**Hand-over note: robotic hand for teaching labs**

I visited a supplier of teaching kits whose customers are schools and university labs. They want a 3D-printed four-finger robotic hand: a right hand with three fingers and an opposed thumb, on its own desk stand. It shows gestures and picks up light things. They expect 200 a year.

What they need:

- **Payload:** 300 g held in the whole hand, with the stand loose on the desk.
- **Movement:** every digit bends at least 70° at the knuckle. It also swings at least 15° each way while part bent (20 to 50°). Open to closed takes at most 0.5 s.
- **Size:** at most 260 mm tall with the fingers straight, the palm at most 115 mm wide, the stand's foot at most 90 mm across.
- **Mass:** at most 550 g with the stand.
- **Grip:** it must hold smooth cups and balls without marking them.
- **Supply:** 5 V, 15 W in normal work, from an adapter with a 5.5 × 2.1 mm barrel plug.
- **Commands:** from a computer over USB-C, or as model-servo pulses from lab gear.
- **Abuse:** pupils will plug in a wrong or reversed adapter, and hold a finger fast while it moves. Neither may damage the hand.
- **Label:** an exchangeable plate on the back of the hand, at least 40 × 25 mm, for the school's name.

It is used indoors, at room temperature, for hours at a time. Labs will take it apart, so ordinary hand tools must do.

Our shop has filament and resin printers, lathes, mills, a laser cutter, a press brake and an assembly bench. The filament printers take rigid plastics only. Regular suppliers do moulding, casting, stamping, springs, wire, circuit boards, plating and painting, and catalogue houses supply drives, bearings and fasteners.

**Design reasoning**

## What 300 g asks of one digit

Shared by four digits, 300 g is 75 g each, or 0.74 N at the pad. The worst pose is a straight, level digit. I set the knuckle 52.5 mm from the middle joint, and the pad 30 mm beyond that.

If the middle joint follows the knuckle about one for one, the last phalanx turns twice as fast as the first. The load then works on an arm of 52.5 + 2 × 30 = 112.5 mm, and the knuckle must hold 0.74 × 112.5 = 83 N mm for hours. A jammed finger adds a second case: every part must bear a stalled servo.

## Eight small servos in the palm

A metal-geared bus servo of 23.2 × 12.1 × 25.25 mm gives 62 N mm lasting and 185 N mm stalled at 5 V. It reports position, load and temperature.

| Choice | Taken | Alternative | Why the alternative loses |
|---|---|---|---|
| Bend and swing | two servos share both motions | one servo for each | the bend needs 83 N mm; one servo lasts at 62 |
| Middle joint | coupled by a crossed four-bar | a third servo | three abreast are 36.3 mm; three fingers take 109 of the 115 mm, and two 2 mm walls leave 2 mm for all webs |
| Servo place | in the palm | in the finger | a 25 mm servo and its horn outgrow a 22 mm finger, and wires cross the joints |
| Transmission | rods with ball ends | cords | cords only pull, so they need springs or a second cord, and re-tensioning |
| Motor supply | own 5 V, 8 A inlet | USB | eight stalled servos draw 8 × 0.85 = 6.8 A |

Both rods pulling bend the digit; one pulling and one pushing swing it. All four digits are the same module.

- **Knuckle, lasting:** 2 × 62 × 1.02 × 0.8 = 101 N mm, where 1.02 is the least horn travel per degree and 0.8 the efficiency. That leaves 18 N mm for the finger's own weight.
- **Swing, lasting:** 2 × 62 × 1.54 × 0.8 = 153 N mm. A hand on its side needs 0.74 × 82.5 = 61.
- **Speed:** about 410°/s unloaded, so 93° takes 0.23 s.

## The pivot that takes both rods

A forked gimbal turns in two flanged plastic bushes, 6 × 8 × 4, in the front frame. Its fork carries the pins of the phalanx and the link, 6 mm apart.

A stalled servo pulls 185 / 5.5 = 34 N through its horn. Toward a horn's dead points this would climb to 103 N, so the controller lowers the torque limit there and holds each rod to 34 N. Two rods pull 68 N, 16.5 mm above the middle of the upper bush: 1,120 N mm on a 5.97 mm stem, or 54 MPa. Printed plastic fails at that, and 6061-T6 yields near 275 MPa. The gimbal is therefore the one machined piece.

Opposed rods cock the link on its 2 mm pin. The couple is 2 × 34 × 8.5 × 0.8 = 460 N mm. On 6.4 mm of bore that is 6 × 460 / (2 × 6.4²) = 34 MPa at the edges. The eye is therefore 6.8 mm wide, although the link is only 4 mm thick. Printed PLA yields near 50 MPa. With 60 N in each rod those edges would see 60 MPa, and a held finger could crush them; that sets the 34 N limit.

## Fitting three fingers into the palm

The finger axes stand 33.5 and 32 mm apart and fan out by 4.5° from one to the next. Each pair of servos is 24.3 mm wide and sinks through a window in the hand plate. The webs between the windows are narrow, so they carry ribs 8 mm high.

The thumb's module lies flat on the wrist, turned 20° toward the index side. Its range ends at 79°, just before its tip meets the palm's rim.

## What can be printed, and what can't

At 200 hands a year, printing suits every rigid shape that isn't flat or highly stressed.

| Pieces | Material | Process, and what it asks |
|---|---|---|
| Front and rear frames, hand plate, wrist | PETG, for the servos' heat | printed; the seats face up on frames and plate |
| Palm and back shells | PETG | printed standing on the wrist end |
| Hub box | PETG, for the fuses' heat | printed on its floor |
| Stand, phalanges, link, rod spacers | PLA | printed; pivot holes drilled and reamed |
| Gimbal | aluminium 6061-T6 | turned, milled, reamed, painted |
| Finger and fingertip shells | TPU | moulded, as our printers take no soft filament; 800 of each a year |
| Name plate, 49 × 31 × 2 | acrylic | laser-cut |
| Controller, bus hub | FR4 | made to our drawings by a board supplier |

Bought: servos, aluminium horns, M2 ball rod ends, bushes, 2 mm dowel pins, brass tubes, connectors and screws.

## Wrong adapters, jams and leads

The controller sits in the hollow stand. Behind the barrel jack and an 8 A fuse, two MOSFETs stay shut to an adapter that is reversed or over 5.7 V. USB-C carries commands and logic current only.

An eight-pole lead runs in a groove in the stand's top to a hub board behind it. Three 3 A contacts for each rail carry the 6.8 A. Each servo's lead has a resettable 1.1 A fuse, so a short between one lead's supply wires leaves the rest powered. A jammed servo draws less than that, and is set to let go at 65 °C. Servo pulses enter at a two-pole socket on the hub. No wire crosses a joint.

The hub's solder and fuses all lie on its underside, and a printed box 7 mm deep is screwed on there. It stands on the stand's foot, held by two screws from below, so that no lead carries the hub. With the pins bare, a paper clip across the 5 V feed could burn a pupil. On top, the sockets cover the pins.

## Putting it together, and getting back in

1. Build the finger modules and screw them to the plate. Screw the thumb's base to the wrist, then the plate to the wrist.
2. Bring the palm shell up in front, slide it back over the thumb's base and screw it down.
3. Pin the thumb's phalanges on through the shell's hole. Fit the back shell and name plate.
4. Fit the controller in the stand and lay its lead. Screw the hand on from below, through holes in the board. Screw the hub to its box, and the box to the stand's foot from below. Plug in the leads.

Changing a finger's servo means taking the hand off its stand, then removing the back shell and the thumb's phalanges, because the palm shell must come off.

## Check against the brief

| Target | Verdict |
|---|---|
| 300 g held | not shown yet: the load takes 83 of 101 N mm, straight and level, and the finger's own weight must be worked out against the 18 left; if it doesn't fit, the digit needs lighter shells or stronger servos; grip, and the servos' heat over hours of holding, to be tested |
| Loose on the desk | to be tested; a load 60 mm ahead tips with 300 × 20 = 6,000 g mm, against about 469 × 40 = 18,800 |
| Bend 70° | met: fingers 86°, thumb 79° |
| Swing 15°, part bent | the joints allow 20° each way from 14 to 54° of knuckle, with the neighbours swinging along; open for a finger that swings alone, which can touch the next one: the buyer must say whether the neighbours may move too, or the fingers must stand wider apart |
| Closing in 0.5 s | met unloaded: 0.23 s; to be tested with a load |
| Height 260 mm | met: 230 mm |
| Palm 115 mm, foot 90 mm | met: 101 and 80 mm, the foot without the hub |
| Mass 550 g | met on an estimate of 469 g; to be weighed |
| Grip without marks | soft shells on all digits; to be tested |
| 5 V, 15 W at work | estimated 2.4 A, 12 W; to be tested; 34 W with all stalled |
| USB-C and pulses | an inlet for each is fitted; to be tested; the pulse inlet has a single signal line for the whole hand, so a plain servo pulse sets one value, not each joint; if the buyer needs more, the hub, the feed lead and the controller must get more pulse lines |
| Wrong adapter, held finger | cut-off, fuses, heat limit and 34 N rod limit; to be tested; a held finger puts 34 MPa on its link, which yields near 50 |
| Name plate 40 × 25 mm | met: 49 × 31 mm |
| Ordinary tools | met: screws and push-out pins |

Trade-offs and open points, and one fault that must go before release:

- Bend and swing share the horns' stroke. A straight digit swings only 11° each way, and from 79° of bend it doesn't swing at all.
- No joint has a hard stop. The ranges depend on the controller.
- At the 34 N limit the link's bore edges still see 34 MPa, which is hard on PLA. This needs a life test before release; if the bore wears or creeps, the eye must get a metal sleeve. The limit also costs short-time force near the ends of the bend: at 86° the rods' arm on the knuckle is 3.3 mm, which leaves 2 × 34 × 3.3 × 0.8 = 180 N mm.
- Running fits, ball ends and the servos' gears leave a few millimetres of play at a straight digit's pad; to be measured.
- There is no stop button; pulling the barrel plug stops the hand.
- The hub reaches 57 mm behind the stand's axis, 5 mm above the desk. The foot itself is 80 mm across, but foot and hub together are 97 mm deep. Whether the 90 mm covers the hub is a question to the buyer; if so, the hub must become 7 mm shallower.
- The stand is open below, and the controller's live pins are bare there. A paper clip across the 5 V feed can burn a pupil who turns the hand over. Before release a cover must close the stand's underside; the model doesn't have it yet.



design.py (build123d, millimetres) builds the pieces and their assembly, and ends with product, the parts list, where each made piece names the folder of its shop programs. Its other words: bodies: what moves as one, the first standing still; joins: how the copies of a body hold; joints: a tree, each at 0 in the pose drawn; loops: pins that close a linkage; cables: drawn only; order: each copy with the way it comes from, and how far; show: about six seconds of the product at work; yearly: how many are made in a year; spec: the ratings, loads, sizes and flows of such a product; drives: what moves each axis; tools: tool points with their payload. Part 1 of 2:

FILE: design.py
"""Four-digit printed robot hand (right) on its desk stand: eight bus servos, two for each digit."""

import math
from functools import cache

from build123d import *


# The hand: z up, the palm faces -y, index finger and thumb lie toward +x.
# A digit: origin on its spread axis, on the face that it is screwed to; x to the palm side, y across, z toward the finger.
# A phalanx or link: origin on its first pin, z along it, x to the palm side.

# ---- Where the digits sit, and how they stand
SEAT_Y = 22.3  # palm side of the hand plate
FINGER_SEATS = {"index": (27.5, 135, 0.5), "middle": (-6, 130, 5), "ring": (-38, 119.5, 9.5)}  # x, z, fan angle
THUMB_SEAT, THUMB_ANGLE = (26, -29), 20  # on the wrist; turned from the palm's normal toward +x
POSE = {"index": (-1.5, 69), "middle": (0, 64.5), "ring": (1.5, 67), "thumb": (19, 37)}  # spread, knuckle
SPREAD_RANGE, KNUCKLE_RANGE = (-20, 20), (-7, 86)
THUMB_RANGE = (-7, 79)  # of its knuckle: it ends where the tip comes to the palm
SPREAD_ROOM = [(-7, 7), (0, 11), (14, 20), (54, 20), (65, 11), (75, 5), (79, 0)]  # knuckle, and the spread allowed there each way: the two share the horns' stroke

# ---- Screws and pins
SCREW_D, PILOT_D, CLEAR_D, HEAD_ROOM_D = 2.5, 2.0, 2.9, 5.4  # thread-forming screws for plastics
SCREW_GRIP, PILOT_DEPTH = 3, 6.5  # plastic under the head of a 2.5 x 8, and the hole behind it
SERVO_PILOT_D = 1.6
PIN_D, PIN_TIGHT_D, PIN_SLIP_D, PIN_RUN_D = 2, 1.984, 2.01, 2.03  # ISO 2338 pins in reamed holes: a press fit (5/64 in), a push fit and a running fit
SHORT_PIN, LONG_PIN = 10, 16
M2, M2_NUT_AF, M2_NUT_H = 2, 4, 1.6
LEAD_IN = 0.3
PEG_D, PEG_H, PEG_PLAY = 2.5, 2, 0.2  # printed pegs that locate one piece on the next

# ---- Bus servo, SCS0009 size; origin on the output's axis, under the lugs
SERVO_L, SERVO_W = 23.2, 12.1
SERVO_BELOW, SERVO_ABOVE, SERVO_COLLAR_TOP = 16.4, 5, 8.85  # 25.25 in all
SERVO_AXIS_FROM_END, SERVO_COLLAR_D, SERVO_GEAR_D = 5.9, 11.6, 5.4
LUG_PITCH, LUG_SPAN, LUG_T = 28.5, 32.5, 1.6
SPLINE_D, SPLINE_ROOT_D, SPLINE_TEETH, SPLINE_TOP = 3.95, 3.55, 20, 11.2  # 20T servo spline
SERVO_MID = SERVO_AXIS_FROM_END - SERVO_L / 2
LEAD_Z, WIRE_D, LEAD_WAY_W = -15.2, 1.1, 4.4
HORN_R, HORN_HUB_D, HORN_FOOT, HORN_TOP, HORN_ARM_T, HORN_SEAT = 5.5, 6.2, 9.1, 12.25, 3, 11.75
HORN_LIMITS = (-70, 68)  # set in each servo, from the horn straight outward: they only keep it some 20 degrees from its dead points

# ---- Frames and spread bearing (flanged bush 6 x 8 x 4)
FRAME_T, FRAME_W, NOSE_R, SHOULDER_Z = 8, 20, 6, -7
REAR_FRAME_L, REAR_FRAME_END_W = 10.95, 12
SERVO_Y, SERVO_Z, SERVO_GAP = 6.1, -32.75, 0.25
SERVO_FRONT_Z, SERVO_REAR_Z = SERVO_Z - SERVO_AXIS_FROM_END + SERVO_L, SERVO_Z - SERVO_AXIS_FROM_END
FRONT_LUG_Z, REAR_LUG_Z = SERVO_Z - SERVO_MID + LUG_PITCH / 2, SERVO_Z - SERVO_MID - LUG_PITCH / 2
FRONT_MOUNTS, REAR_MOUNT = [(-5.5, -7.2), (5.5, -7.2)], (0, -46)  # y, z of a digit's three screws
FRONT_PEG, REAR_PEG = (0, -10.5), (0, -41.8)
BUSH_BORE, BUSH_OD, BUSH_L, BUSH_FLANGE_D, BUSH_FLANGE_T, BUSH_MOUTH = 6, 8, 4, 12, 1, 0.5
BUSH_SEAT_D, STEM_D, STEM_ROOT_R, END_PLAY = 7.95, 5.97, 0.5, 0.2
STEM_THREAD, STEM_TAP_DRILL, STEM_THREAD_L, STEM_HOLE_L = 2.5, 2.05, 6, 7.5  # M2.5
WASHER_D, WASHER_BORE, WASHER_T = 8, 2.7, 0.8  # DIN 9021 M2.5

# ---- Crossed four-bar of a digit
KNUCKLE_X, LINK_PIN_X = 12.5, 18.5  # the gimbal's two pins
PROXIMAL_L, LINK_L = 52.5, 51
CRANK_R, CRANK_ANGLE = 6.2, -122  # the link's pin on the distal phalanx, from the middle joint
HEEL_R, HEEL_ANGLE = 6, 68  # the cross rod on the link, from its first pin
FORK_W, SLOT_W, LINK_T, CHANNEL_W, PROXIMAL_W = 10, 4.4, 4, 10.6, 15.8
EAR_R, LINK_END_R, HEEL_BOSS_D, HEEL_BOSS_L = 2.7, 2.4, 5.4, 10.8
LINK_EYE_R, LINK_EYE_W, LINK_EYE_LEAD_IN, GIMBAL_SLOT_W = 3, 6.8, 0.2, 7.2  # the link's first eye, which the two rods cock on its pin, fills the gimbal's fork
HEEL_TUBE_D, HEEL_TUBE_BORE, HEEL_TUBE_L, HEEL_SEAT_D = 3, 2.1, 11, 2.98  # the cross rod's nuts clamp the balls on this tube, not on the plastic
COLLAR_T, FORK_R, FORK_FLOOR_X = 2.6, 3, 14.1
END_WALL, END_WALL_DISH_R = (-3.5, 10.5), 7.2  # x, z to which the proximal phalanx is closed behind its knuckle
PROXIMAL_BACK, PROXIMAL_WEB, PROXIMAL_NARROW = -10.4, 1.6, (13, 43)  # the channel narrows round the screws
PROXIMAL_SCREW, PROXIMAL_SCREW_PITCH = (-4.2, 30), 10  # x, z of the middle one of three holes
DISTAL_L, DISTAL_DEPTH = 37.5, 8.6
DISTAL_SCREW, DISTAL_SCREW_PITCH = (-3.6, 23), 7.5

# ---- Ball rods (M2 rod ends, 19 long)
BALL_D, BALL_W, BALL_NECK_D, BALL_FOOT_D, BALL_FOOT_T = 5, 6, 2.7, 4, 0.35  # on its necks the eye swivels 32 degrees each way; the spread takes 25
EYE_D, EYE_T, ROD_END_L, ROD_END_NECK_D, ROD_END_D, ROD_END_THREAD = 7.2, 2.4, 15.4, 3.2, 4, 9.5
EYE_MOUTH_D, EYE_BLEND_R, EYE_WEB = 5, 5, (3.7, 10)  # the lead-in over which the ball snaps; the flat web that blends the eye into the shank
SPACER_L, SPACER_D, SPACER_BORE, SHORT_ROD_L, CROSS_ROD_L = 2, 4.2, 2.3, 18, 27
ROD_L = 2 * ROD_END_L + SPACER_L
HORN_BALL_X, HEEL_BALL_Y = FRAME_T + HORN_TOP + BALL_W / 2, (HEEL_TUBE_L + BALL_W) / 2

# ---- Soft shells: rows of z, half width, back x, palm x
SLEEVE_ROWS = [(8, 10.2, -14.2, 6.3), (19, 10.8, -14.9, 7.0), (30, 11, -15.2, 7.3), (41, 10.9, -15, 7.3), (52, 10.6, -14.4, 7.0)]
SLEEVE_BASE, SLEEVE_END = (9, 13.2), (51.3, 46.6)  # z of each slanted mouth at the back and at the palm side
TIP_ROWS = [(-1, 10.6, -12.6, 7.2), (23, 10.8, -12.8, 6.2)]
TIP_END, TIP_MOUTH = (-6.2, 42.3), (-0.2, 7.6)
SHELL_FULLNESS, SHELL_WALL, SHELL_FIT = (2.8, 2.5), 1.1, 0.1  # fullness of the back and of the palm side: 2 is an ellipse
SLEEVE_SEAT_Y, TIP_SEAT_Y, SHELL_HEAD_D = 9, 7, 6.4  # a tip's two screws share one hole, and their seats keep the points apart when both are tight

# ---- Stand and wrist
FLANGE_D, FLANGE_T, COLUMN_D, STAND_H, STAND_EDGE_R = 80, 5, 60, 34.5, 4.5
STAND_WALL, STAND_ROOF, STAND_BORE_D, SPIGOT_H, STAND_SCREW_R = 3, 8, 24, 2, 20
STAND_SCREW_ANGLES, STAND_PEG = (-12, 135, 214), (0, -19)  # from +x; the hand fits the stand one way only
FEED_WAY_X, FEED_WAY = -3, (14, 1.8)  # groove for the feed lead in the stand's top, out to the back
WRIST_Z, WRIST_TOP, WRIST_BOSS_D, WRIST_BORE_D = 40, 49.6, 51, 28
THUMB_LEAD_WAY = [(2.5, 8.4), (8.5, 2), (30, 2)]  # run from the servo's end and depth of a thumb lead's groove
BACK_Y, LEFT_X, RIGHT_X = 27.5, -31.2, 33.2  # back and sides of wrist and plate legs
WRIST_FRONT = [(LEFT_X, -4), (-24.8, -17.8), (-9.5, -27), (11.5, -32.2), (26.5, -29.8), (RIGHT_X, -16)]
LEG_T, LEG_Y, FOOT_Y, FOOT_H = 5.6, 14.3, 2.8, 13
LEG_SCREWS = [(x, y) for x in (LEFT_X + LEG_T / 2, RIGHT_X - LEG_T / 2) for y in (6, 23)]
LEG_PEGS = [(x, 14.5) for x in (LEFT_X + LEG_T / 2, RIGHT_X - LEG_T / 2)]

# ---- Hand plate: x, z
PLATE_EDGE = [(-38.2, 56), (-46, 79), (-50.6, 100), (-51.4, 112)], [(-46, 121), (-38, 124.5), (-6, 135), (27.5, 140), (38, 137)], [(42.5, 128), (41.9, 100), (39.4, 73)]
ARCH_TOP = [(LEFT_X, 66.5), (-18, 70.5), (-4, 78), (RIGHT_X, 84)]
ARCH_UNDER = [(LEFT_X + LEG_T, 61.5), (-15.5, 65.5), (-2.5, 72.7), (RIGHT_X - LEG_T, 77.7)]
PALM_TABS = [(-36.5, 61), (37.2, 83.5)]
TAB_R, TAB_L = 2.6, 9
WEB_RIB, SIDE_RIB, SIDE_RIB_Y = (4.4, 8, 4.5, -34), (3, 4, -5, -14.5), 12.4  # thickness, height and both ends in a digit's z: between the fingers, and outside them

# ---- Palm shell: z, then x, y round the palm from the ring finger's back edge to the index finger's
SEAM_Y = 29
PALM_ROWS = [
    (37.6, [(-33, SEAM_Y), (-34, 12), (-33.5, -5.5), (-25.5, -22.5), (-9.5, -31.5), (11.5, -35), (29, -31.5), (36, -11.5), (36, 8), (35, SEAM_Y)]),
    (58.5, [(-42, SEAM_Y), (-42.5, 12.5), (-40, -3), (-28, -17), (-10, -26), (11.5, -32.5), (30, -28.5), (39, -11), (40.5, 8), (39.5, SEAM_Y)]),
    (79.5, [(-49, SEAM_Y), (-49.5, 13), (-48.2, -4.6), (-34, -12), (-11, -15), (12, -21), (29.5, -18.5), (41, -6.5), (43, 9), (42.5, SEAM_Y)]),
    (100.5, [(-53.5, SEAM_Y), (-54, 13.5), (-51.2, -2.8), (-37.5, -8), (-12, -8.5), (11.5, -10), (31, -10.5), (44.3, -5.2), (45.5, 11), (44.5, SEAM_Y)]),
    (121.5, [(-55, SEAM_Y), (-55.5, 13.5), (-52, -0.5), (-38, -7.5), (-12.5, -7.5), (12, -7.5), (31, -7.5), (43.8, -3.8), (45.5, 10.5), (45.5, SEAM_Y)]),
    (142.5, [(-55, SEAM_Y), (-55.5, 13.5), (-52, -0.5), (-38, -7.5), (-12.5, -7.5), (12, -7.5), (31, -7.5), (43, -3), (45, 10.5), (45, SEAM_Y)]),
]
PALM_Z, PALM_EDGE_R = PALM_ROWS[0][0], 2.5
RIM_R, THUMB_RIM_R = 0.9, 0.6  # the lips of the knuckle opening and of the thumb's hole are rounded
PALM_WALLS = (2, 2, 1.4, 1.4, 1.4, 1.4, 1.4, 1.4, 2, 2)  # at those points: thicker at the sides
LIP_Y, LIP_STEP, SKIRT_T = 27, 1.1, 0.9  # the back edge is stepped, and the back shell's skirt laps over it
RIM_LINE = [(-60, 102), (-52, 103.2), (-41, 108), (-21, 116.3), (0, 122), (20, 125), (36, 126.5), (52, 127.3)]  # x, z of the knuckle opening's front edge
RIM_RISE = [(0, 0), (6, 0.8), (11.5, 2.8), (17.5, 7.2), (21.5, 13), (23, 20)]  # y, and how far the edge has climbed there
TOP_LINE = [(-60, 117), (-45, 124), (-30, 129.7), (-9, 136), (12, 140), (28, 141.7), (39, 141), (46, 137.5), (52, 131)]  # x, z of the back's top edge
THUMB_HOLE_ANGLE, THUMB_HOLE_W, THUMB_HOLE_SHIFT, THUMB_HOLE_Z = 25, 30.5, 0.5, (47, 79.6)
THUMB_HOLE_R = (14, 11, 4.5)  # at the bottom, at the top inside, at the top outside
PALM_SCREWS = [(-28, 14.5), (-23.6, -15.1), (30, 14.5), (30, -14.8)]  # under the wrist
BOSS_FLAT, BOSS_FLAT_ANGLES = 24.4, (180, 212.5)  # two flats on the wrist's boss leave the shell's floor an edge round the first two palm screws

# ---- Back shell and name plate
CROWN_Y, LID_SHOULDER, LID_WALL, LID_LAND, LID_GAP = 36.4, (3.4, 33.4), 1.6, 1.2, 0.2  # its inside and its bosses stand 1 clear of the servos
LID_PLATE_SCREWS, LID_WRIST_SCREWS, LID_BOSS_D = [(11.5, 123.5), (-20.3, 116.5)], [(23.5, 44.5), (-18, 44.5)], 7.6
CABLE_OPENING = (-14, 19)  # from x to x in the back shell's foot
NAME_PLATE_AT, NAME_PLATE, NAME_PLATE_R, NAME_PLATE_T, NAME_SCREW_PITCH = (1, 87), (49, 31), 3, 2, (42, 23.5)
NAME_SCREWS = [(NAME_PLATE_AT[0] + i * NAME_SCREW_PITCH[0] / 2, NAME_PLATE_AT[1] + j * NAME_SCREW_PITCH[1] / 2) for i in (-1, 1) for j in (-1, 1)]
NAME_SCREW_D, NAME_PILOT_D, NAME_CLEAR_D, NAME_BOSS_D, NAME_BOSS_Y, NAME_PLATE_Y = 3, 2.4, 3.4, 6.6, 31.8, 37.8
NAME_SCREW_L, NAME_SCREW_HEAD, NAME_SCREW_KEY = 8, (5.7, 1.65), 2  # button head as ISO 7380

# ---- Boards and plugs (Molex 5267 socket, 5264 plug, 2.5 pitch)
BOARD_T, PLUG_PITCH, SOCKET_HOLE_D = 1.6, 2.5, 0.85
SERVO_POLES, FEED_POLES, PULSE_POLES = ("GND", "+5V", "BUS"), ("GND", "GND", "GND", "BUS", "+5V", "+5V", "+5V", "PULSE"), ("PULSE", "GND")
CONTROLLER_D, CONTROLLER_FLAT, CONTROLLER_Z, CONTROLLER_ANGLE = 52.6, 25, 9, 22
CONTROLLER_SCREW_R, CONTROLLER_SCREW_ANGLES, CONTROLLER_HOLE_D, CONTROLLER_SOCKET = 22.8, (-55, 80, 150, 225), 2.7, (-2, 4.2)
DRIVER_HOLE_D = 6.5  # the stand's screws go in through the controller
USB_SLOT, USB_AXIS_H = (13, 7.4), 1.65  # takes a USB-C plug's grip, 12.35 x 6.5
JACK_MOUTH, JACK_AXIS_H, JACK_WINDOW = (18.8, 13.2), 6.5, (11.5, 13.5)  # takes a 5.5 x 2.1 barrel plug's grip of 11
HUB_AT, HUB_PITCH, HUB_HALF_W, HUB_MARGIN = (5.5, 34.5, 12), (11.1, 6.1), 18.4, 3.8  # its first row's middle; it sits on its box behind the stand
HUB_FEED, HUB_PULSE = (-6.2, 0), (-9.85, 2 * HUB_PITCH[1])
HUB_SOCKETS = [(i * HUB_PITCH[0], j * HUB_PITCH[1]) for i, j in ((1, 0), (-1, 1), (0, 1), (1, 1), (0, 2), (1, 2), (0, 3), (1, 3))]
HUB_SCREWS, HUB_BOX_H, HUB_BOX_WALL, HUB_PILOT_DEPTH = [(-19.5, 9.15), (19.5, 9.15)], 7, 1.6, 5  # the box under the hub stands on the stand's foot
HUB_POSTS, HUB_POST_D, HUB_FOOT_GRIP = [(-19, -3.5), (9.5, -4.5)], 5.6, 2.7  # clear of the column, the hub's pins and the barrel plug; the heads are sunk in the foot
HUB_FOOT_SCREWS = [(HUB_AT[0] + x, HUB_AT[1] + y) for x, y in HUB_POSTS]
FEED_D = 1.5  # 22 AWG
SOCKET_END, SOCKET_W, SOCKET_H, SOCKET_FLOOR, SOCKET_OFFSET = 2.45, 4.9, 5.9, 1, 0.65  # its end stands so far beyond the last pin
PLUG_END, PLUG_W, PLUG_H = 1.85, 3.5, 7.5

SIDES = (-1, 1)
FROM_BASE = (Align.CENTER, Align.CENTER, Align.MIN)


def polar(r, angle):
    """x, z of a point at that angle from z toward the palm side."""
    return r * math.sin(math.radians(angle)), r * math.cos(math.radians(angle))


def round_about(r, angles):
    """x, y of points on a circle, at those angles from x."""
    return [polar(r, 90 - angle) for angle in angles]


CRANK, HEEL = polar(CRANK_R, CRANK_ANGLE), polar(HEEL_R, HEEL_ANGLE)


def finger_seat(x, z, fan):
    return Pos(x, SEAT_Y, z) * Rot(0, 0, -90) * Rot(fan, 0, 0)


def seat(digit):
    """Where a digit's origin lies in the hand."""
    if digit == "thumb":
        return Pos(*THUMB_SEAT, WRIST_TOP) * Rot(0, 0, 90 + THUMB_ANGLE) * Rot(0, -90, 0)
    return finger_seat(*FINGER_SEATS[digit])


def seat_plane(digit, x=0):
    """A sketch plane in the digit's y and z."""
    return Plane(seat(digit) * Plane.YZ.offset(x).location)


def back_plane(y):
    """A sketch plane in the hand's x and z, whose normal points to the palm."""
    return Plane.XZ.offset(-y)


def cross_holes(d, *points):
    """Holes along y through the piece in hand, at x, z."""
    with BuildSketch(Plane.XZ) as holes:
        with Locations(*points):
            Circle(d / 2)
    extrude(holes.sketch, amount=20, both=True, mode=Mode.SUBTRACT)


def pin_holes(d, width, *points, lead_in=LEAD_IN):
    """Holes along y through a piece of that width, at x, z, with a lead-in at each mouth."""
    with Locations(*[Pos(x, s * width / 2, z) * Rot(-90 * s, 0, 0) for x, z in points for s in SIDES]):
        CounterSinkHole(d / 2, d / 2 + lead_in, width, counter_sink_angle=90)


def rounds(plane, points, d, amount, mode=Mode.SUBTRACT):
    """Round holes, or bosses, from a plane along its normal."""
    with BuildSketch(plane) as spots:
        with Locations(*points):
            Circle(d / 2)
    extrude(spots.sketch, amount=amount, mode=mode)


def pegs(plane, points, way=1):
    """Locating pegs that stand on a plane, along its normal or against it."""
    with BuildPart(mode=Mode.PRIVATE) as peg:
        Cylinder(PEG_D / 2, PEG_H, align=FROM_BASE)
        chamfer(peg.edges().sort_by(Axis.Z)[-1], LEAD_IN + 0.1)
    with Locations(*[plane.location * Pos(at) * Rot(90 - 90 * way, 0, 0) for at in points]):
        add(peg.part)


def peg_holes(plane, hole, slot, way=-1):
    """A hole for one peg, and for the second a short slot that points at it."""
    with BuildSketch(plane) as holes:
        with Locations(hole):
            Circle((PEG_D + PEG_PLAY) / 2)
        SlotCenterPoint(slot, Vector(slot) + (Vector(hole) - Vector(slot)).normalized() * 0.3, PEG_D + PEG_PLAY)
    extrude(holes.sketch, amount=way * (PEG_H + 0.4), mode=Mode.SUBTRACT)


# ---------------------------------------------------------------- the digit's bones


def make_front_frame():
    rear = SERVO_FRONT_Z + SERVO_GAP
    with BuildPart() as frame:
        with BuildSketch(Plane.YZ):
            with BuildLine():
                nose = ThreePointArc(polar(NOSE_R, -62), (0, NOSE_R), polar(NOSE_R, 62))
                Polyline(nose @ 1, (FRAME_W / 2, SHOULDER_Z), (FRAME_W / 2, rear), (-FRAME_W / 2, rear), (-FRAME_W / 2, SHOULDER_Z), nose @ 0)
            make_face()
            Circle(BUSH_SEAT_D / 2, mode=Mode.SUBTRACT)
        extrude(amount=FRAME_T)
        chamfer([e for e in frame.edges().filter_by(GeomType.CIRCLE) if e.radius < NOSE_R - 1], LEAD_IN)
        rounds(Plane.YZ, FRONT_MOUNTS, PILOT_D, FRAME_T)
        rounds(Plane.YZ, [(s * SERVO_Y, FRONT_LUG_Z) for s in SIDES], SERVO_PILOT_D, FRAME_T)
        pegs(Plane.YZ, [FRONT_PEG], -1)
    return frame.part


def make_rear_frame():
    front = SERVO_REAR_Z - SERVO_GAP
    half = [(FRAME_W / 2, front), (FRAME_W / 2, front - REAR_FRAME_L / 2), (REAR_FRAME_END_W / 2, front - REAR_FRAME_L)]
    with BuildPart() as frame:
        with BuildSketch(Plane.YZ) as outline:
            Polygon(*[(-y, z) for y, z in half], *half[::-1], align=None)
            fillet(outline.vertices().sort_by(Axis.Y)[:4], 2)
        extrude(amount=FRAME_T)
        rounds(Plane.YZ, [REAR_MOUNT], PILOT_D, FRAME_T)
        rounds(Plane.YZ, [(s * SERVO_Y, REAR_LUG_Z) for s in SIDES], SERVO_PILOT_D, FRAME_T)
        pegs(Plane.YZ, [REAR_PEG], -1)
    return frame.part


STEM_END, COLLAR_X = -BUSH_FLANGE_T - END_PLAY, FRAME_T + BUSH_FLANGE_T
GIMBAL_PINS, GIMBAL_SLIP_L = [(KNUCKLE_X, 0), (LINK_PIN_X, 0)], (FORK_W + GIMBAL_SLOT_W) / 2


def make_gimbal():  # aluminium, painted white: a printed stem neither bears the rods' pull nor holds the bushes' fit
    collar_top = COLLAR_X + COLLAR_T
    with BuildPart() as gimbal:
        with BuildSketch(Plane.XY) as section:  # stem and collar
            Polygon((STEM_END, 0), (collar_top, 0), (collar_top, BUSH_FLANGE_D / 2), (COLLAR_X, BUSH_FLANGE_D / 2), (COLLAR_X, STEM_D / 2), (STEM_END, STEM_D / 2), align=None)
            fillet(section.vertices().sort_by_distance((COLLAR_X, STEM_D / 2))[0], STEM_ROOT_R)
            chamfer(section.vertices().sort_by_distance((STEM_END, STEM_D / 2))[0], LEAD_IN)
        revolve(axis=Axis.X)
        Box(4 * collar_top, FORK_W, 2 * BUSH_FLANGE_D, mode=Mode.INTERSECT)
        with BuildSketch(Plane.XZ):
            with BuildLine():
                cheek = Polyline((LINK_PIN_X, -FORK_R), (collar_top, -FORK_R), (collar_top, FORK_R), (LINK_PIN_X, FORK_R))
                ThreePointArc(cheek @ 1, (LINK_PIN_X + FORK_R, 0), cheek @ 0)
            make_face()
        extrude(amount=FORK_W / 2, both=True)
        with BuildSketch(Plane.YZ.offset(FORK_FLOOR_X)):  # the slot for the link
            Rectangle(GIMBAL_SLOT_W, BUSH_FLANGE_D)
        extrude(amount=LINK_PIN_X, mode=Mode.SUBTRACT)
        with Locations(Pos(STEM_END, 0, 0) * Rot(0, -90, 0)):
            CounterSinkHole(STEM_THREAD / 2, STEM_THREAD / 2 + 0.15, STEM_THREAD_L, counter_sink_angle=90)
        rounds(Plane.YZ.offset(STEM_END), [(0, 0)], STEM_TAP_DRILL, STEM_HOLE_L)
        pin_holes(PIN_TIGHT_D, FORK_W, *GIMBAL_PINS)
        rounds(back_plane(FORK_W / 2), GIMBAL_PINS, PIN_SLIP_D, GIMBAL_SLIP_L)  # each pin is pushed in by hand, and pressed only into the far cheek
    return gimbal.part


def make_link():
    r = LINK_END_R
    with BuildPart() as link:
        with BuildSketch(Plane.XZ):
            with BuildLine():
                back = ThreePointArc(polar(r, -98), (-r - 1.7, LINK_L / 2), Vector(0, LINK_L) + polar(r, -82))
                end = ThreePointArc(back @ 1, (0, LINK_L + r), Vector(0, LINK_L) + polar(r, 97))
                belly = ThreePointArc(end @ 1, (1.1, 31), (1.6, 12))
                throat = TangentArc(belly @ 1, Vector(HEEL) + polar(r, 10), tangent=belly % 1)
                heel = Polyline(throat @ 1, Vector(HEEL) + polar(r, HEEL_ANGLE + 90), polar(r, HEEL_ANGLE + 90))
                RadiusArc(heel @ 1, back @ 0, r)
            make_face()
        extrude(amount=LINK_T / 2, both=True)
        chamfer([e for e in link.edges() if abs(e.center().Y) > LINK_T / 2 - 0.01], LEAD_IN)
        with BuildSketch(Plane.XZ):  # the first eye, and its web to the heel
            SlotCenterPoint(Vector(HEEL) / 2, HEEL, 2 * r)
            Circle(LINK_EYE_R)
            fillet([v for v in vertices() if Vector(v).length < LINK_EYE_R + 0.01 and Vector(v).dot(Vector(HEEL)) > 1], 2)
        extrude(amount=LINK_EYE_W / 2, both=True)
        with Locations(Pos(HEEL[0], 0, HEEL[1]) * Rot(90, 0, 0)):
            Cylinder(HEEL_BOSS_D / 2, HEEL_BOSS_L)
        chamfer([e for e in link.edges() if abs(e.center().Y) > HEEL_BOSS_L / 2 - 0.01], 0.4)
        pin_holes(PIN_RUN_D, LINK_EYE_W, (0, 0), lead_in=LINK_EYE_LEAD_IN)
        pin_holes(PIN_RUN_D, LINK_T, (0, LINK_L))
        pin_holes(HEEL_SEAT_D, HEEL_BOSS_L, HEEL)
    return link.part


def make_proximal():
    with BuildPart() as bone:
        with BuildSketch(Plane.XZ):
            with BuildLine():
                ear = ThreePointArc((EAR_R, 0), (0, -EAR_R), (-EAR_R, 0))
                neck = Polyline(ear @ 1, (-EAR_R, 4.5), (-4.5, 6.7), (PROXIMAL_BACK + 1.4, 8))
                rise = ThreePointArc(neck @ 1, (PROXIMAL_BACK + 0.35, 16), (PROXIMAL_BACK, 24))
                back = Polyline(rise @ 1, (PROXIMAL_BACK, PROXIMAL_L - 2.5), (-1.2, PROXIMAL_L + 2.42))
                nose = RadiusArc(back @ 1, (EAR_R, PROXIMAL_L), EAR_R)
                Line(nose @ 1, ear @ 0)
            make_face()
        extrude(amount=PROXIMAL_W / 2, both=True)
        with BuildSketch(Plane.XY.offset(-EAR_R)):  # the bevels along its back and palm edges
            for s in SIDES:
                with Locations((PROXIMAL_BACK, s * PROXIMAL_W / 2)):
                    RegularPolygon(2, 4)
                with Locations((EAR_R, s * PROXIMAL_W / 2)):
                    RegularPolygon(0.9, 4)
        extrude(amount=PROXIMAL_L + 2 * EAR_R, mode=Mode.SUBTRACT)
        near, far = PROXIMAL_NARROW
        wide, narrow, mouth = CHANNEL_W / 2, SLOT_W / 2 + 0.4, EAR_R - LEAD_IN
        knuckle = [(wide + 1, -mouth - 1), (wide, -mouth), (wide, END_WALL[1])]  # both mouths are flared
        channel = [(wide, END_WALL[1]), (wide, near - 2), (narrow, near + 1), (narrow, far - 1), (wide, far + 2), (wide, PROXIMAL_L + mouth), (wide + 1, PROXIMAL_L + mouth + 1)]
        for half, floor in ((knuckle, END_WALL[0]), (channel, PROXIMAL_BACK + PROXIMAL_WEB)):
            with BuildSketch(Plane.YZ.offset(floor)):
                Polygon(*half, *[(-y, z) for y, z in half[::-1]], align=None)
            extrude(amount=15, mode=Mode.SUBTRACT)
        with BuildSketch(Plane.YZ):  # the end wall is dished round the gimbal's collar
            Circle(END_WALL_DISH_R)
            Rectangle(CHANNEL_W, 2 * END_WALL[1], mode=Mode.INTERSECT)
        extrude(amount=PROXIMAL_BACK, mode=Mode.SUBTRACT)
        with Locations((PROXIMAL_BACK, 0, PROXIMAL_L)):  # the web ends clear of the distal phalanx's heel
            Box(6, CHANNEL_W, 7, mode=Mode.SUBTRACT)
        pin_holes(PIN_RUN_D, PROXIMAL_W, (0, 0), (0, PROXIMAL_L))
        cross_holes(PILOT_D, *[(PROXIMAL_SCREW[0], PROXIMAL_SCREW[1] + k * PROXIMAL_SCREW_PITCH) for k in (-1, 0, 1)])
    return bone.part


def make_distal():
    x, r = DISTAL_SCREW[0], DISTAL_DEPTH / 2
    with BuildPart() as bone:
        with BuildSketch(Plane.XZ):
            with BuildLine():
                tip = ThreePointArc((x + r, DISTAL_L - r), (x, DISTAL_L), (x - r, DISTAL_L - r))
                back = Line(tip @ 1, (x - r, CRANK[1]))
                lobe = ThreePointArc(back @ 1, Vector(CRANK) + Vector(polar(EAR_R, -150)), Vector(CRANK) + Vector(polar(EAR_R, 148)))
                heel = Line(lobe @ 1, polar(EAR_R, 148))
                hub = RadiusArc(heel @ 1, polar(EAR_R, 80), -EAR_R)
                Polyline(hub @ 1, (x + r, 11), tip @ 0)
            make_face()
        extrude(amount=FORK_W / 2, both=True)
        chamfer([e for e in bone.edges() if abs(e.center().Y) > FORK_W / 2 - 0.01], 0.5)
        with BuildSketch(Plane.XZ):  # the fork for the link
            Polygon((-10, 0.8), (-10, -8), (4, -8), (4, -2.1), (-0.5, -1.9), (-2.6, -1), (-4.5, 0.2), align=None)
        extrude(amount=SLOT_W / 2, both=True, mode=Mode.SUBTRACT)
        pin_holes(PIN_TIGHT_D, FORK_W, (0, 0), CRANK)
        cross_holes(PILOT_D, *[(x, DISTAL_SCREW[1] + k * DISTAL_SCREW_PITCH) for k in (-1, 0, 1)])
    return bone.part


def make_rod_spacer():
    with BuildPart() as spacer:
        Cylinder(SPACER_D / 2, SPACER_L, align=FROM_BASE)
        Hole(SPACER_BORE / 2)
    return spacer.part


# ---------------------------------------------------------------- the digit's soft shells


def oval(z, half, back, palm, n=SHELL_FULLNESS):
    """A full oval across a phalanx at z."""
    turns = [math.radians(22.5 * k + 67.5) for k in range(16)]
    points = []
    for c, s in ((math.cos(t), math.sin(t)) for t in turns):
        r = (abs(c) ** n[c > 0] + abs(s) ** n[c > 0]) ** (-1 / n[c > 0])
        points.append(Vector((back + palm) / 2 + (palm - back) / 2 * r * c, half * r * s, z))
    return Face(Wire([Edge.make_spline(points, periodic=True, parameters=list(range(17)))]))


def inset(row, wall):
    z, half, back, palm = row
    return z, half - wall, back + wall, palm - wall


def past_mouth(row, mouth, way):
    """All that lies beyond a shell's slanted mouth."""
    (back, palm), (z_back, z_palm) = row[2:], mouth
    plane = Plane(origin=((back + palm) / 2, 0, (z_back + z_palm) / 2), x_dir=(0, 1, 0), z_dir=(way * (z_back - z_palm), 0, way * (palm - back)))
    return plane.location * Solid.make_box(120, 120, 80, Plane(origin=(-60, -60, 0)))


def screw_seats(at, seat_y):
    """The two counterbored screw holes of a shell, as one cutter."""
    with BuildPart() as seats:
        for s in SIDES:
            with Locations(Pos(at[0], s * seat_y, at[1]) * Rot(-90 * s, 0, 0)):
                Cone(SHELL_HEAD_D / 2 - 0.3, SHELL_HEAD_D / 2 + 0.2, 6, align=FROM_BASE)
                Cylinder(CLEAR_D / 2, 6)
    return seats.part


@cache
def sleeve_skin():
    with BuildPart() as skin:
        loft([oval(*row) for row in SLEEVE_ROWS])
    return skin.part


@cache
def sleeve_room():
    """Inside of the proximal shell: it hugs the bone's back and sides at the screws, and opens to both mouths."""
    waist = (PROXIMAL_SCREW[1], 9.3, -13.4, 5.6)
    with BuildPart() as room:
        loft([oval(*row, (2.9, 2.7)) for row in (inset(SLEEVE_ROWS[0], SHELL_WALL - 0.2), waist, inset(SLEEVE_ROWS[-1], SHELL_WALL))], ruled=True)
        with BuildSketch(Plane.XZ):  # rib on the bone's back
            Polygon((-16, 14), (PROXIMAL_BACK - SHELL_FIT, 26), (PROXIMAL_BACK - SHELL_FIT, 36), (-16, 48), align=None)
        extrude(amount=1, both=True, mode=Mode.SUBTRACT)
        with BuildSketch(Plane.YZ.offset(PROXIMAL_SCREW[0])):  # pads under the screws
            for s in SIDES:
                Polygon(*[(s * y, z) for y, z in ((10.5, 15), (PROXIMAL_W / 2 + SHELL_FIT, 25), (PROXIMAL_W / 2 + SHELL_FIT, 35), (10.5, 45))][::-s], align=None)
        extrude(amount=9, both=True, mode=Mode.SUBTRACT)
    return room.part


def make_proximal_shell():
    with BuildPart() as shell:
        add(sleeve_skin())
        add(past_mouth(SLEEVE_ROWS[0], SLEEVE_BASE, -1), mode=Mode.SUBTRACT)
        add(past_mouth(SLEEVE_ROWS[-1], SLEEVE_END, 1), mode=Mode.SUBTRACT)
        add(sleeve_room(), mode=Mode.SUBTRACT)
        add(screw_seats(PROXIMAL_SCREW, SLEEVE_SEAT_Y), mode=Mode.SUBTRACT)
    return shell.part


def tip_row(z):
    mouth, shoulder = TIP_ROWS
    return tuple(a + (b - a) * (z - mouth[0]) / (shoulder[0] - mouth[0]) for a, b in zip(mouth, shoulder))


@cache
def tip_skin():
    (z, half, back, palm), (x, end) = TIP_ROWS[-1], TIP_END
    sections = [oval(*tip_row(at)) for at in range(TIP_ROWS[0][0], z + 1, 3)]
    for angle in (10, 20, 30, 41, 52, 63, 74, 86):  # the dome
        c, s = math.cos(math.radians(angle)) ** 0.85, math.sin(math.radians(angle))
        sections.append(oval(z + (end - z) * s, half * c, x + (back - x) * c, x + (palm - x) * c, [2 + (n - 2) * c for n in SHELL_FULLNESS]))
    with BuildPart() as skin:
        loft(sections)
    return skin.part


@cache
def tip_room():
    """Inside of the tip shell: a funnel from the mouth, and a pocket that fits the bone."""
    x, r, half = DISTAL_SCREW[0], DISTAL_DEPTH / 2 + SHELL_FIT, FORK_W / 2 + SHELL_FIT
    with BuildPart() as room:
        with BuildSketch(Plane.XZ):
            with BuildLine():
                end = ThreePointArc((x + r, DISTAL_L - r), (x, DISTAL_L + 0.2), (x - r, DISTAL_L - r))
                Polyline(end @ 1, (x - r - 0.2, 12), (x + r + 0.2, 12), end @ 0)
            make_face()
        extrude(amount=half + 0.3, both=True)
        with BuildSketch(Plane.YZ):
            Polygon((half + 0.25, 11), (half, DISTAL_L + 1), (-half, DISTAL_L + 1), (-half - 0.25, 11), align=None)
        extrude(amount=12, both=True, mode=Mode.INTERSECT)
        loft([oval(*inset(tip_row(-2), SHELL_WALL - 0.2)), oval(*inset(tip_row(8), SHELL_WALL + 0.3)), oval(17.5, 7.6, x - 6.9, x + 6.9)], ruled=True)
    return room.part


def make_tip_shell():
    with BuildPart() as shell:
        add(tip_skin())
        add(past_mouth(TIP_ROWS[0], TIP_MOUTH, -1), mode=Mode.SUBTRACT)
        add(tip_room(), mode=Mode.SUBTRACT)
        add(screw_seats(DISTAL_SCREW, TIP_SEAT_Y), mode=Mode.SUBTRACT)
    return shell.part


# ---------------------------------------------------------------- plate, wrist and stand


def servo_window(digit, depth):
    """The way for a digit's two servos into the piece that it is screwed to, with a lead-in."""
    size = Vector(2 * SERVO_Y + SERVO_W + 0.6, SERVO_L + 0.6)
    for over, amount, taper in ((0, -depth, 0), (LEAD_IN, -LEAD_IN, 45)):
        with BuildSketch(seat_plane(digit)) as window:
            with Locations((0, (SERVO_FRONT_Z + SERVO_REAR_Z) / 2)):
                RectangleRounded(size.X + 2 * over, size.Y + 2 * over, 0.6 + over)
        extrude(window.sketch, amount=amount, taper=taper, mode=Mode.SUBTRACT)


def digit_screw_holes(digit, depth):
    """A digit's three counterbored screw holes, the holes for its two pegs, and the room for its lower bush, washer and screw."""
    peg_holes(seat_plane(digit), FRONT_PEG, REAR_PEG)
    rounds(seat_plane(digit), [*FRONT_MOUNTS, REAR_MOUNT], CLEAR_D, -depth)
    rounds(seat_plane(digit, -SCREW_GRIP), [*FRONT_MOUNTS, REAR_MOUNT], HEAD_ROOM_D, -depth)
    with BuildSketch(seat_plane(digit)) as notch:
        SlotCenterPoint((0, 4), (0, 0), BUSH_FLANGE_D + 0.6)
    extrude(notch.sketch, amount=-2.3, mode=Mode.SUBTRACT)
    rounds(seat_plane(digit), [(0, 0)], HEAD_ROOM_D + 0.2, -depth)


def rib(plane, thickness, height, front, rear):
    """A rib that stands on a digit's x and z, its two corners rounded."""
    with BuildSketch(plane) as side:
        Polygon((0, rear), (height, rear), (height, front), (0, front), align=None)
        fillet(side.vertices().group_by(Axis.X)[-1], 0.75 * height)
    extrude(side.sketch, amount=thickness / 2, both=True)


def make_hand_plate():
    ring_side, top, index_side = PLATE_EDGE
    inner = [(LEFT_X + LEG_T, WRIST_TOP), *ARCH_UNDER, (RIGHT_X - LEG_T, WRIST_TOP)]
    with BuildPart() as plate:
        with BuildSketch(back_plane(BACK_Y)):
            with BuildLine():
                Spline(*ring_side)
                Spline(ring_side[-1], *top, index_side[0], tangents=((0, 1), (0, -1)), tangent_scalars=(0.6, 0.6))
                Spline(*index_side)
                Polyline(index_side[-1], (RIGHT_X, index_side[-1][1]), (RIGHT_X, WRIST_TOP), *inner[::-1], (LEFT_X, WRIST_TOP), (LEFT_X, ring_side[0][1]), ring_side[0])
            make_face()
        extrude(amount=BACK_Y - SEAT_Y, dir=(0, -1, 0))
        with BuildSketch(back_plane(SEAT_Y)):  # the two legs and the arch between them
            Polygon((LEFT_X, WRIST_TOP), *inner, (RIGHT_X, WRIST_TOP), *ARCH_TOP[::-1], align=None)
        extrude(amount=SEAT_Y - LEG_Y)
        for x in (LEFT_X, RIGHT_X - LEG_T):  # the legs' feet
            with BuildSketch(Plane.YZ.offset(x)):
                with BuildLine():
                    foot = Polyline((LEG_Y, WRIST_TOP + FOOT_H), (LEG_Y, WRIST_TOP), (FOOT_Y, WRIST_TOP), (FOOT_Y, WRIST_TOP + PILOT_DEPTH))
                    SagittaArc(foot @ 1, foot @ 0, -0.8)
                make_face()
            extrude(amount=LEG_T, dir=(1, 0, 0))
        pegs(Plane.XY.offset(WRIST_TOP), LEG_PEGS, -1)
        seats = list(FINGER_SEATS.values())
        for pair in zip(seats, seats[1:]):
            rib(Plane(finger_seat(*[(a + b) / 2 for a, b in zip(*pair)]) * Plane.XZ.location), *WEB_RIB)
        for digit, s in (("index", 1), ("ring", -1)):
            rib(Plane(seat(digit) * Pos(0, s * SIDE_RIB_Y, 0) * Plane.XZ.location), *SIDE_RIB)
        for digit in FINGER_SEATS:
            servo_window(digit, BACK_Y - SEAT_Y)
            with BuildSketch(seat_plane(digit)):  # notches for the two leads
                with Locations(*[(s * SERVO_Y, SERVO_REAR_Z) for s in SIDES]):
                    RectangleRounded(LEAD_WAY_W, 7.6, 1)
            extrude(amount=SEAT_Y - BACK_Y, mode=Mode.SUBTRACT)
            digit_screw_holes(digit, BACK_Y - SEAT_Y)
        with BuildSketch(back_plane(BACK_Y - SCREW_GRIP)):  # steps for the palm shell's tabs
            for x, z in PALM_TABS:
                with Locations((x + math.copysign(5, x), z)):
                    SlotCenterToCenter(10, 2 * TAB_R + 0.8)
        extrude(amount=BACK_Y - SEAT_Y, mode=Mode.SUBTRACT)
        rounds(back_plane(BACK_Y), PALM_TABS, CLEAR_D, SCREW_GRIP)
        rounds(back_plane(BACK_Y), LID_PLATE_SCREWS, PILOT_D, PILOT_DEPTH)
        rounds(Plane.XY.offset(WRIST_TOP), LEG_SCREWS, PILOT_D, PILOT_DEPTH - 0.5)
    return plate.part


def beyond_flats(play=0):
    """What lies beyond the flats on the wrist's boss, in x and y."""
    with BuildSketch() as beyond:
        for angle in BOSS_FLAT_ANGLES:
            with PolarLocations(BOSS_FLAT + play, 1, angle):
                Rectangle(5, 80, align=(Align.MIN, Align.CENTER))
    return beyond.sketch

def make_wrist():
    with BuildPart() as wrist:
        with BuildSketch(Plane.XY.offset(WRIST_Z)):
            with BuildLine():
                front = Spline(*WRIST_FRONT)
                Polyline(front @ 1, (RIGHT_X, BACK_Y), (LEFT_X, BACK_Y), front @ 0)
            make_face()
        extrude(amount=WRIST_TOP - WRIST_Z, dir=(0, 0, 1))
        with BuildSketch(Plane.XY.offset(STAND_H)):
            Circle(WRIST_BOSS_D / 2)
            add(beyond_flats(), mode=Mode.SUBTRACT)
        extrude(amount=WRIST_Z - STAND_H)
        rounds(Plane.XY.offset(STAND_H), [(0, 0)], WRIST_BORE_D, SPIGOT_H + 1)
        chamfer(wrist.faces().sort_by(Axis.Z)[0].inner_wires()[0].edges(), 0.5)
        servo_window("thumb", SERVO_BELOW - FRAME_T + 0.4)
        for s in SIDES:  # grooves for the thumb's two leads, which rise behind the servos
            with BuildSketch(Plane(seat("thumb") * Pos(0, s * SERVO_Y, SERVO_REAR_Z) * Plane.XZ.location)):
                Polygon((0, 0), (-THUMB_LEAD_WAY[0][1], 0), *[(-depth, -run) for run, depth in THUMB_LEAD_WAY], (0, -THUMB_LEAD_WAY[-1][0]), align=None)
            extrude(amount=LEAD_WAY_W / 2, both=True, mode=Mode.SUBTRACT)
        digit_screw_holes("thumb", WRIST_TOP - STAND_H)
        peg_holes(Plane.XY.offset(WRIST_TOP), *LEG_PEGS)
        peg_holes(Plane.XY.offset(STAND_H), (0, 0), STAND_PEG, 1)  # the stand's spigot is the first peg
        rounds(Plane.XY.offset(WRIST_TOP), LEG_SCREWS, CLEAR_D, -SCREW_GRIP)
        with BuildSketch(Plane.XY.offset(WRIST_TOP - SCREW_GRIP)):  # the legs' screw heads lie in notches at the sides
            for x, y in LEG_SCREWS:
                with Locations((x + math.copysign(2, x), y)):
                    SlotCenterToCenter(4, HEAD_ROOM_D)
        extrude(amount=STAND_H - WRIST_TOP, mode=Mode.SUBTRACT)
        rounds(Plane.XY.offset(WRIST_Z), PALM_SCREWS, PILOT_D, PILOT_DEPTH)
        rounds(Plane.XY.offset(STAND_H), STAND_SCREWS, PILOT_D, PILOT_DEPTH - 0.8)
        rounds(back_plane(BACK_Y), LID_WRIST_SCREWS, PILOT_D, PILOT_DEPTH)
    return wrist.part


STAND_SCREWS = round_about(STAND_SCREW_R, STAND_SCREW_ANGLES)
DRIVER_HOLES = round_about(STAND_SCREW_R, [angle - CONTROLLER_ANGLE for angle in STAND_SCREW_ANGLES])
CONTROLLER_SCREWS = round_about(CONTROLLER_SCREW_R, CONTROLLER_SCREW_ANGLES)
CONTROLLER_PLACE = Pos(0, 0, CONTROLLER_Z) * Rot(0, 0, CONTROLLER_ANGLE)


def make_stand():
    inner, ceiling, spigot = COLUMN_D / 2 - STAND_WALL, STAND_H - STAND_ROOF, WRIST_BORE_D / 2 - 0.2
    with BuildPart() as stand:
        with BuildSketch(Plane.XZ) as section:
            Polygon((inner, 0), (FLANGE_D / 2, 0), (FLANGE_D / 2, FLANGE_T), (COLUMN_D / 2, FLANGE_T), (COLUMN_D / 2, STAND_H), (spigot, STAND_H), (spigot, STAND_H + SPIGOT_H),
                    (STAND_BORE_D / 2, STAND_H + SPIGOT_H), (STAND_BORE_D / 2, ceiling), (inner, ceiling), align=None)
            corner = lambda *at: section.vertices().sort_by_distance(at)[0]
            fillet(corner(COLUMN_D / 2, STAND_H), STAND_EDGE_R)
            chamfer([corner(FLANGE_D / 2, 0), corner(FLANGE_D / 2, FLANGE_T), corner(inner, 0), corner(spigot, STAND_H + SPIGOT_H)], 0.4)
            chamfer([corner(inner, ceiling), corner(STAND_BORE_D / 2, ceiling)], 2)
        revolve(axis=Axis.Z)
        board_top = Plane(CONTROLLER_PLACE).offset(BOARD_T)
        with BuildSketch(board_top):  # posts for the controller
            with Locations(*[Rot(0, 0, angle) * Pos(CONTROLLER_SCREW_R + 1, 0) for angle in CONTROLLER_SCREW_ANGLES]):
                SlotCenterToCenter(2, 5.6)
        extrude(amount=ceiling - board_top.origin.Z)
        with BuildSketch(board_top):
            with Locations(*[Rot(0, 0, angle) * Pos(inner, 0) for angle in CONTROLLER_SCREW_ANGLES]):
                Rectangle(3, 5.6)
        extrude(amount=ceiling - board_top.origin.Z - 0.5)
        rounds(board_top, CONTROLLER_SCREWS, PILOT_D, PILOT_DEPTH + 1)
        rounds(Plane.XY.offset(ceiling), STAND_SCREWS, CLEAR_D, STAND_ROOF)
        rounds(Plane.XY.offset(ceiling), STAND_SCREWS, HEAD_ROOM_D + 0.6, STAND_ROOF - SCREW_GRIP)
        for mouth, axis_h, window in (((CONTROLLER_FLAT, 0), USB_AXIS_H, USB_SLOT), (JACK_MOUTH, JACK_AXIS_H, JACK_WINDOW)):  # for the two plugs
            with BuildSketch(Plane(CONTROLLER_PLACE * Pos(*mouth, BOARD_T + axis_h) * Plane.YZ.location)):
                RectangleRounded(*window, 1.5)
            extrude(amount=COLUMN_D / 2, mode=Mode.SUBTRACT)
        with BuildSketch(board_top):  # the feed's plug goes in from above
            with Locations(CONTROLLER_SOCKET):
                RectangleRounded(pin_span(FEED_POLES) + 2 * SOCKET_END + 2, SOCKET_W + 2, 1.5)
        extrude(amount=STAND_H, mode=Mode.SUBTRACT)
        with Locations((FEED_WAY_X, 0, STAND_H - FEED_WAY[1])):
            Box(FEED_WAY[0], COLUMN_D / 2, STAND_ROOF, align=(Align.CENTER, Align.MIN, Align.MIN), mode=Mode.SUBTRACT)
        pegs(Plane.XY.offset(STAND_H), [STAND_PEG])
        rounds(Plane.XY, HUB_FOOT_SCREWS, CLEAR_D, FLANGE_T)
        rounds(Plane.XY, HUB_FOOT_SCREWS, HEAD_ROOM_D, FLANGE_T - HUB_FOOT_GRIP)
    return stand.part


# ---------------------------------------------------------------- palm shell and back shell


def palm_section(k, inside):
    """The palm's outline in row k, or that of the room inside it, open to the back."""
    z, points = PALM_ROWS[k]
    (z0, under), (z1, over) = PALM_ROWS[max(k - 1, 0)], PALM_ROWS[min(k + 1, len(PALM_ROWS) - 1)]
    outline = Edge.make_spline([Vector(x, y, z) for x, y in points], parameters=list(range(len(points))))
    spots = []
    for i, (x, y) in enumerate(points):
        wall = PALM_WALLS[i] if inside else 0
        inward = Vector(0, 0, 1).cross(outline.tangent_at(Vector(x, y, z)))
        lean = (Vector(over[i]) - Vector(under[i])).dot(inward) / (z1 - z0)
        spot = Vector(x, y, z) + inward * wall * math.hypot(1, lean)
        spots.append(Vector(spot.X, SEAM_Y + wall, z) if y == SEAM_Y else spot)
    return Face(Wire([Edge.make_spline(spots, parameters=list(range(len(spots)))), Edge.make_line(spots[-1], spots[0])]))


@cache
def palm_body(inside=False):
    with BuildPart() as body:
        loft([palm_section(k, inside) for k in range(len(PALM_ROWS))])
    return body.part


def above_top(down=0):
    """All that lies above the back's top edge."""
    with BuildPart() as above:
        with BuildSketch(back_plane(CROWN_Y + 5)):
            with BuildLine():
                edge = Spline(*[(x, z - down) for x, z in TOP_LINE])
                Polyline(edge @ 1, (TOP_LINE[-1][0], 160), (TOP_LINE[0][0], 160), edge @ 0)
            make_face()
        extrude(amount=90, dir=(0, -1, 0))
    return above.part


def knuckle_opening():
    with BuildPart() as scoop:
        for x, z in RIM_LINE:
            with BuildSketch(Plane.YZ.offset(x)):
                with BuildLine():
                    edge = Spline((-20, z), (-10, z), *[(y, z + rise) for y, rise in RIM_RISE])
                    Polyline(edge @ 1, (RIM_RISE[-1][0], z + 50), (-20, z + 50), edge @ 0)
                make_face()
        loft()
    return scoop.part


@cache
def palm_room():
    with BuildPart() as room:
        add(palm_body(inside=True))
        split(bisect_by=Plane.XY.offset(WRIST_Z))
        for x, z in PALM_TABS:  # two tabs on the sides, which are screwed to the hand plate
            with BuildSketch(back_plane(BACK_Y - SCREW_GRIP)):
                with Locations((x + math.copysign(6, x), z)):
                    SlotCenterToCenter(12, 2 * TAB_R)
            extrude(amount=TAB_L, mode=Mode.SUBTRACT)
    return room.part


def floor_slot():
    """The floor slides in round the wrist's boss."""
    with BuildPart() as slot:
        with BuildSketch(Plane.XY.offset(PALM_Z)):
            with Locations((0, 20)):
                SlotCenterToCenter(40, WRIST_BOSS_D + 0.6, rotation=90)
            add(beyond_flats(0.3), mode=Mode.SUBTRACT)
        extrude(amount=WRIST_Z - PALM_Z)
    return slot.part


def between_edges(inset, y_from, y_to):
    """What lies between the palm's two back edges, that far inside them."""
    with BuildPart() as slab:
        for z, points in PALM_ROWS:
            left, right = points[0][0] + inset, points[-1][0] - inset
            with BuildSketch(Plane.XY.offset(z)):
                Polygon((left, y_from), (right, y_from), (right, y_to), (left, y_to), align=None)
        loft()
    return slab.part


def make_palm_shell():
    with BuildPart() as step:
        with Locations((0, LIP_Y, 0)):
            Box(200, 5, 400, align=(Align.CENTER, Align.MIN, Align.CENTER))
        add(between_edges(LIP_STEP, LIP_Y - 1, SEAM_Y + 1), mode=Mode.SUBTRACT)
    with BuildPart() as shell:
        add(palm_body())
        fillet(shell.faces().sort_by(Axis.Z)[0].edges().sort_by(SortBy.LENGTH)[-1], PALM_EDGE_R)
        add(palm_room(), mode=Mode.SUBTRACT)
        add(step.part, mode=Mode.SUBTRACT)
        add(knuckle_opening(), mode=Mode.SUBTRACT)
        add(above_top(), mode=Mode.SUBTRACT)
        with BuildSketch(Plane(Pos(*THUMB_SEAT, sum(THUMB_HOLE_Z) / 2) * Rot(0, 0, THUMB_HOLE_ANGLE) * Pos(THUMB_HOLE_SHIFT, 0, 0) * back_plane(22).location)) as hole:
            Rectangle(THUMB_HOLE_W, THUMB_HOLE_Z[1] - THUMB_HOLE_Z[0])
            fillet(hole.vertices().group_by(Axis.Y)[0], THUMB_HOLE_R[0])
            inner, outer = hole.vertices().group_by(Axis.Y)[-1].sort_by(Axis.X)
            fillet(inner, THUMB_HOLE_R[1])
            fillet(hole.vertices().sort_by_distance(outer)[0], THUMB_HOLE_R[2])
        extrude(amount=45, mode=Mode.SUBTRACT)
        skin = lambda: shell.faces().sort_by(SortBy.AREA)[-2:].sort_by(lambda face: face.bounding_box().min.Y)[0]
        fillet(skin().outer_wire().edges().sort_by(SortBy.LENGTH)[-2:].sort_by(Axis.Z)[-1], RIM_R)
        fillet(skin().inner_wires()[0].edges(), THUMB_RIM_R)
        add(floor_slot(), mode=Mode.SUBTRACT)
        rounds(Plane.XY.offset(PALM_Z), PALM_SCREWS, CLEAR_D, WRIST_Z - PALM_Z)
        rounds(back_plane(BACK_Y - SCREW_GRIP), PALM_TABS, PILOT_D, PILOT_DEPTH)
    return shell.part


@cache
def lid_body(wall=0):
    """The crowned back of the hand; with a wall, the room under it."""
    run, shoulder = LID_SHOULDER[0] - wall, LID_SHOULDER[1]
    with BuildPart() as body:
        for z, points in PALM_ROWS:
            left, right, base, land = points[0][0] + 1.1 * wall, points[-1][0] - 1.1 * wall, LIP_Y + LID_GAP - wall, SEAM_Y + LID_LAND - 0.4 * wall
            with BuildSketch(Plane.XY.offset(z)):
                with BuildLine():
                    crown = ThreePointArc((left + run, shoulder - wall), ((left + right) / 2, CROWN_Y - wall), (right - run, shoulder - wall))
                    TangentArc(crown @ 1, (right, land), tangent=crown % 1)
                    Polyline((right, land), (right, base), (left, base), (left, land))
                    TangentArc(crown @ 0, (left, land), tangent=-(crown % 0))
                make_face()
        loft()
    return body.part


def make_back_shell():
    with BuildPart() as room:
        add(lid_body(LID_WALL))
        split(bisect_by=Plane.XY.offset(PALM_Z + 2))
        add(above_top(2), mode=Mode.SUBTRACT)
        for points, d, y in ((LID_PLATE_SCREWS + LID_WRIST_SCREWS, LID_BOSS_D, BACK_Y), (NAME_SCREWS, NAME_BOSS_D, NAME_BOSS_Y)):
            rounds(back_plane(CROWN_Y), points, d, CROWN_Y - y)
    with BuildPart() as lid:
        add(lid_body())
        add(above_top(), mode=Mode.SUBTRACT)
        with BuildSketch(back_plane(NAME_PLATE_Y)):  # flat seat for the name plate
            with Locations(NAME_PLATE_AT):
                RectangleRounded(*NAME_PLATE, NAME_PLATE_R)
        extrude(amount=NAME_PLATE_Y - CROWN_Y + 2.3)
        add(room.part, mode=Mode.SUBTRACT)
        add(between_edges(SKIRT_T, LIP_Y - 1, SEAM_Y + LID_GAP), mode=Mode.SUBTRACT)
        rounds(back_plane(BACK_Y), LID_PLATE_SCREWS + LID_WRIST_SCREWS, LID_BOSS_D, -2, Mode.ADD)
        with BuildSketch(Plane.XY.offset(PALM_Z)):
            with Locations((sum(CABLE_OPENING) / 2, SEAM_Y)):
                RectangleRounded(CABLE_OPENING[1] - CABLE_OPENING[0], 2 * (CROWN_Y - SEAM_Y - 2.6), 1.5)
        extrude(amount=2, mode=Mode.SUBTRACT)
        rounds(back_plane(BACK_Y), LID_PLATE_SCREWS + LID_WRIST_SCREWS, CLEAR_D, -SCREW_GRIP)
        rounds(back_plane(BACK_Y + SCREW_GRIP), LID_PLATE_SCREWS + LID_WRIST_SCREWS, HEAD_ROOM_D - 0.2, -10)
        rounds(back_plane(NAME_BOSS_Y), NAME_SCREWS, NAME_PILOT_D, -10)
    return lid.part


def make_name_plate():
    with BuildPart() as plate:
        with BuildSketch():
            RectangleRounded(*NAME_PLATE, NAME_PLATE_R)
            with GridLocations(*NAME_SCREW_PITCH, 2, 2):
                Circle(NAME_CLEAR_D / 2, mode=Mode.SUBTRACT)
        extrude(amount=NAME_PLATE_T)
    return plate.part


# ---------------------------------------------------------------- boards


def pin_span(poles):
    return (len(poles) - 1) * PLUG_PITCH


def socket_pins(poles, *places):
    return [(x - pin_span(poles) / 2 + k * PLUG_PITCH, y - SOCKET_OFFSET) for x, y in places for k in range(len(poles))]


def make_controller():
    notch = JACK_MOUTH[0], JACK_MOUTH[1] - JACK_WINDOW[0] / 2  # its inner corner, before the power jack
    with BuildPart() as board:
        with BuildSketch() as outline:
            Circle(CONTROLLER_D / 2)
            split(bisect_by=Plane.YZ.offset(CONTROLLER_FLAT), keep=Keep.BOTTOM)
            with Locations(notch):
                Rectangle(CONTROLLER_D, CONTROLLER_D, align=Align.MIN, mode=Mode.SUBTRACT)
            fillet(outline.vertices().sort_by_distance(notch)[0], 1)
        extrude(amount=BOARD_T)
        rounds(Plane.XY, DRIVER_HOLES, DRIVER_HOLE_D, BOARD_T)
        rounds(Plane.XY, [(JACK_MOUTH[0] - 3, JACK_MOUTH[1])], 1.6, BOARD_T)  # for the jack's peg
        rounds(Plane.XY, CONTROLLER_SCREWS, CONTROLLER_HOLE_D, BOARD_T)
        rounds(Plane.XY, socket_pins(FEED_POLES, CONTROLLER_SOCKET), SOCKET_HOLE_D, BOARD_T)
    return board.part


def hub_slab(z, height, wall=0):
    """A slab of the hub's outline, with an ear for each screw; with a wall, the room in its box is cut, and leaves a post for each screw."""
    w, margin, mode = HUB_HALF_W - wall, HUB_MARGIN - wall, Mode.SUBTRACT if wall else Mode.ADD
    far = HUB_SOCKETS[-1][1] + margin
    with BuildSketch(Plane.XY.offset(z)) as outline:
        Polygon((-w, -margin), (w, -margin), (w, far), (-w / 3, far), (-w, far - w / 3 - 2), align=None)
        fillet(outline.vertices(), 1)
        with Locations(*[(x - math.copysign(1, x), y) for x, y in HUB_SCREWS]):
            SlotCenterToCenter(2, 5.6, mode=mode)
    extrude(outline.sketch, amount=height, mode=mode)


def make_bus_hub():
    with BuildPart() as board:
        hub_slab(0, BOARD_T)
        rounds(Plane.XY, socket_pins(SERVO_POLES, *HUB_SOCKETS) + socket_pins(FEED_POLES, HUB_FEED) + socket_pins(PULSE_POLES, HUB_PULSE), SOCKET_HOLE_D, BOARD_T)
        rounds(Plane.XY, HUB_SCREWS, CONTROLLER_HOLE_D, BOARD_T)
    return board.part
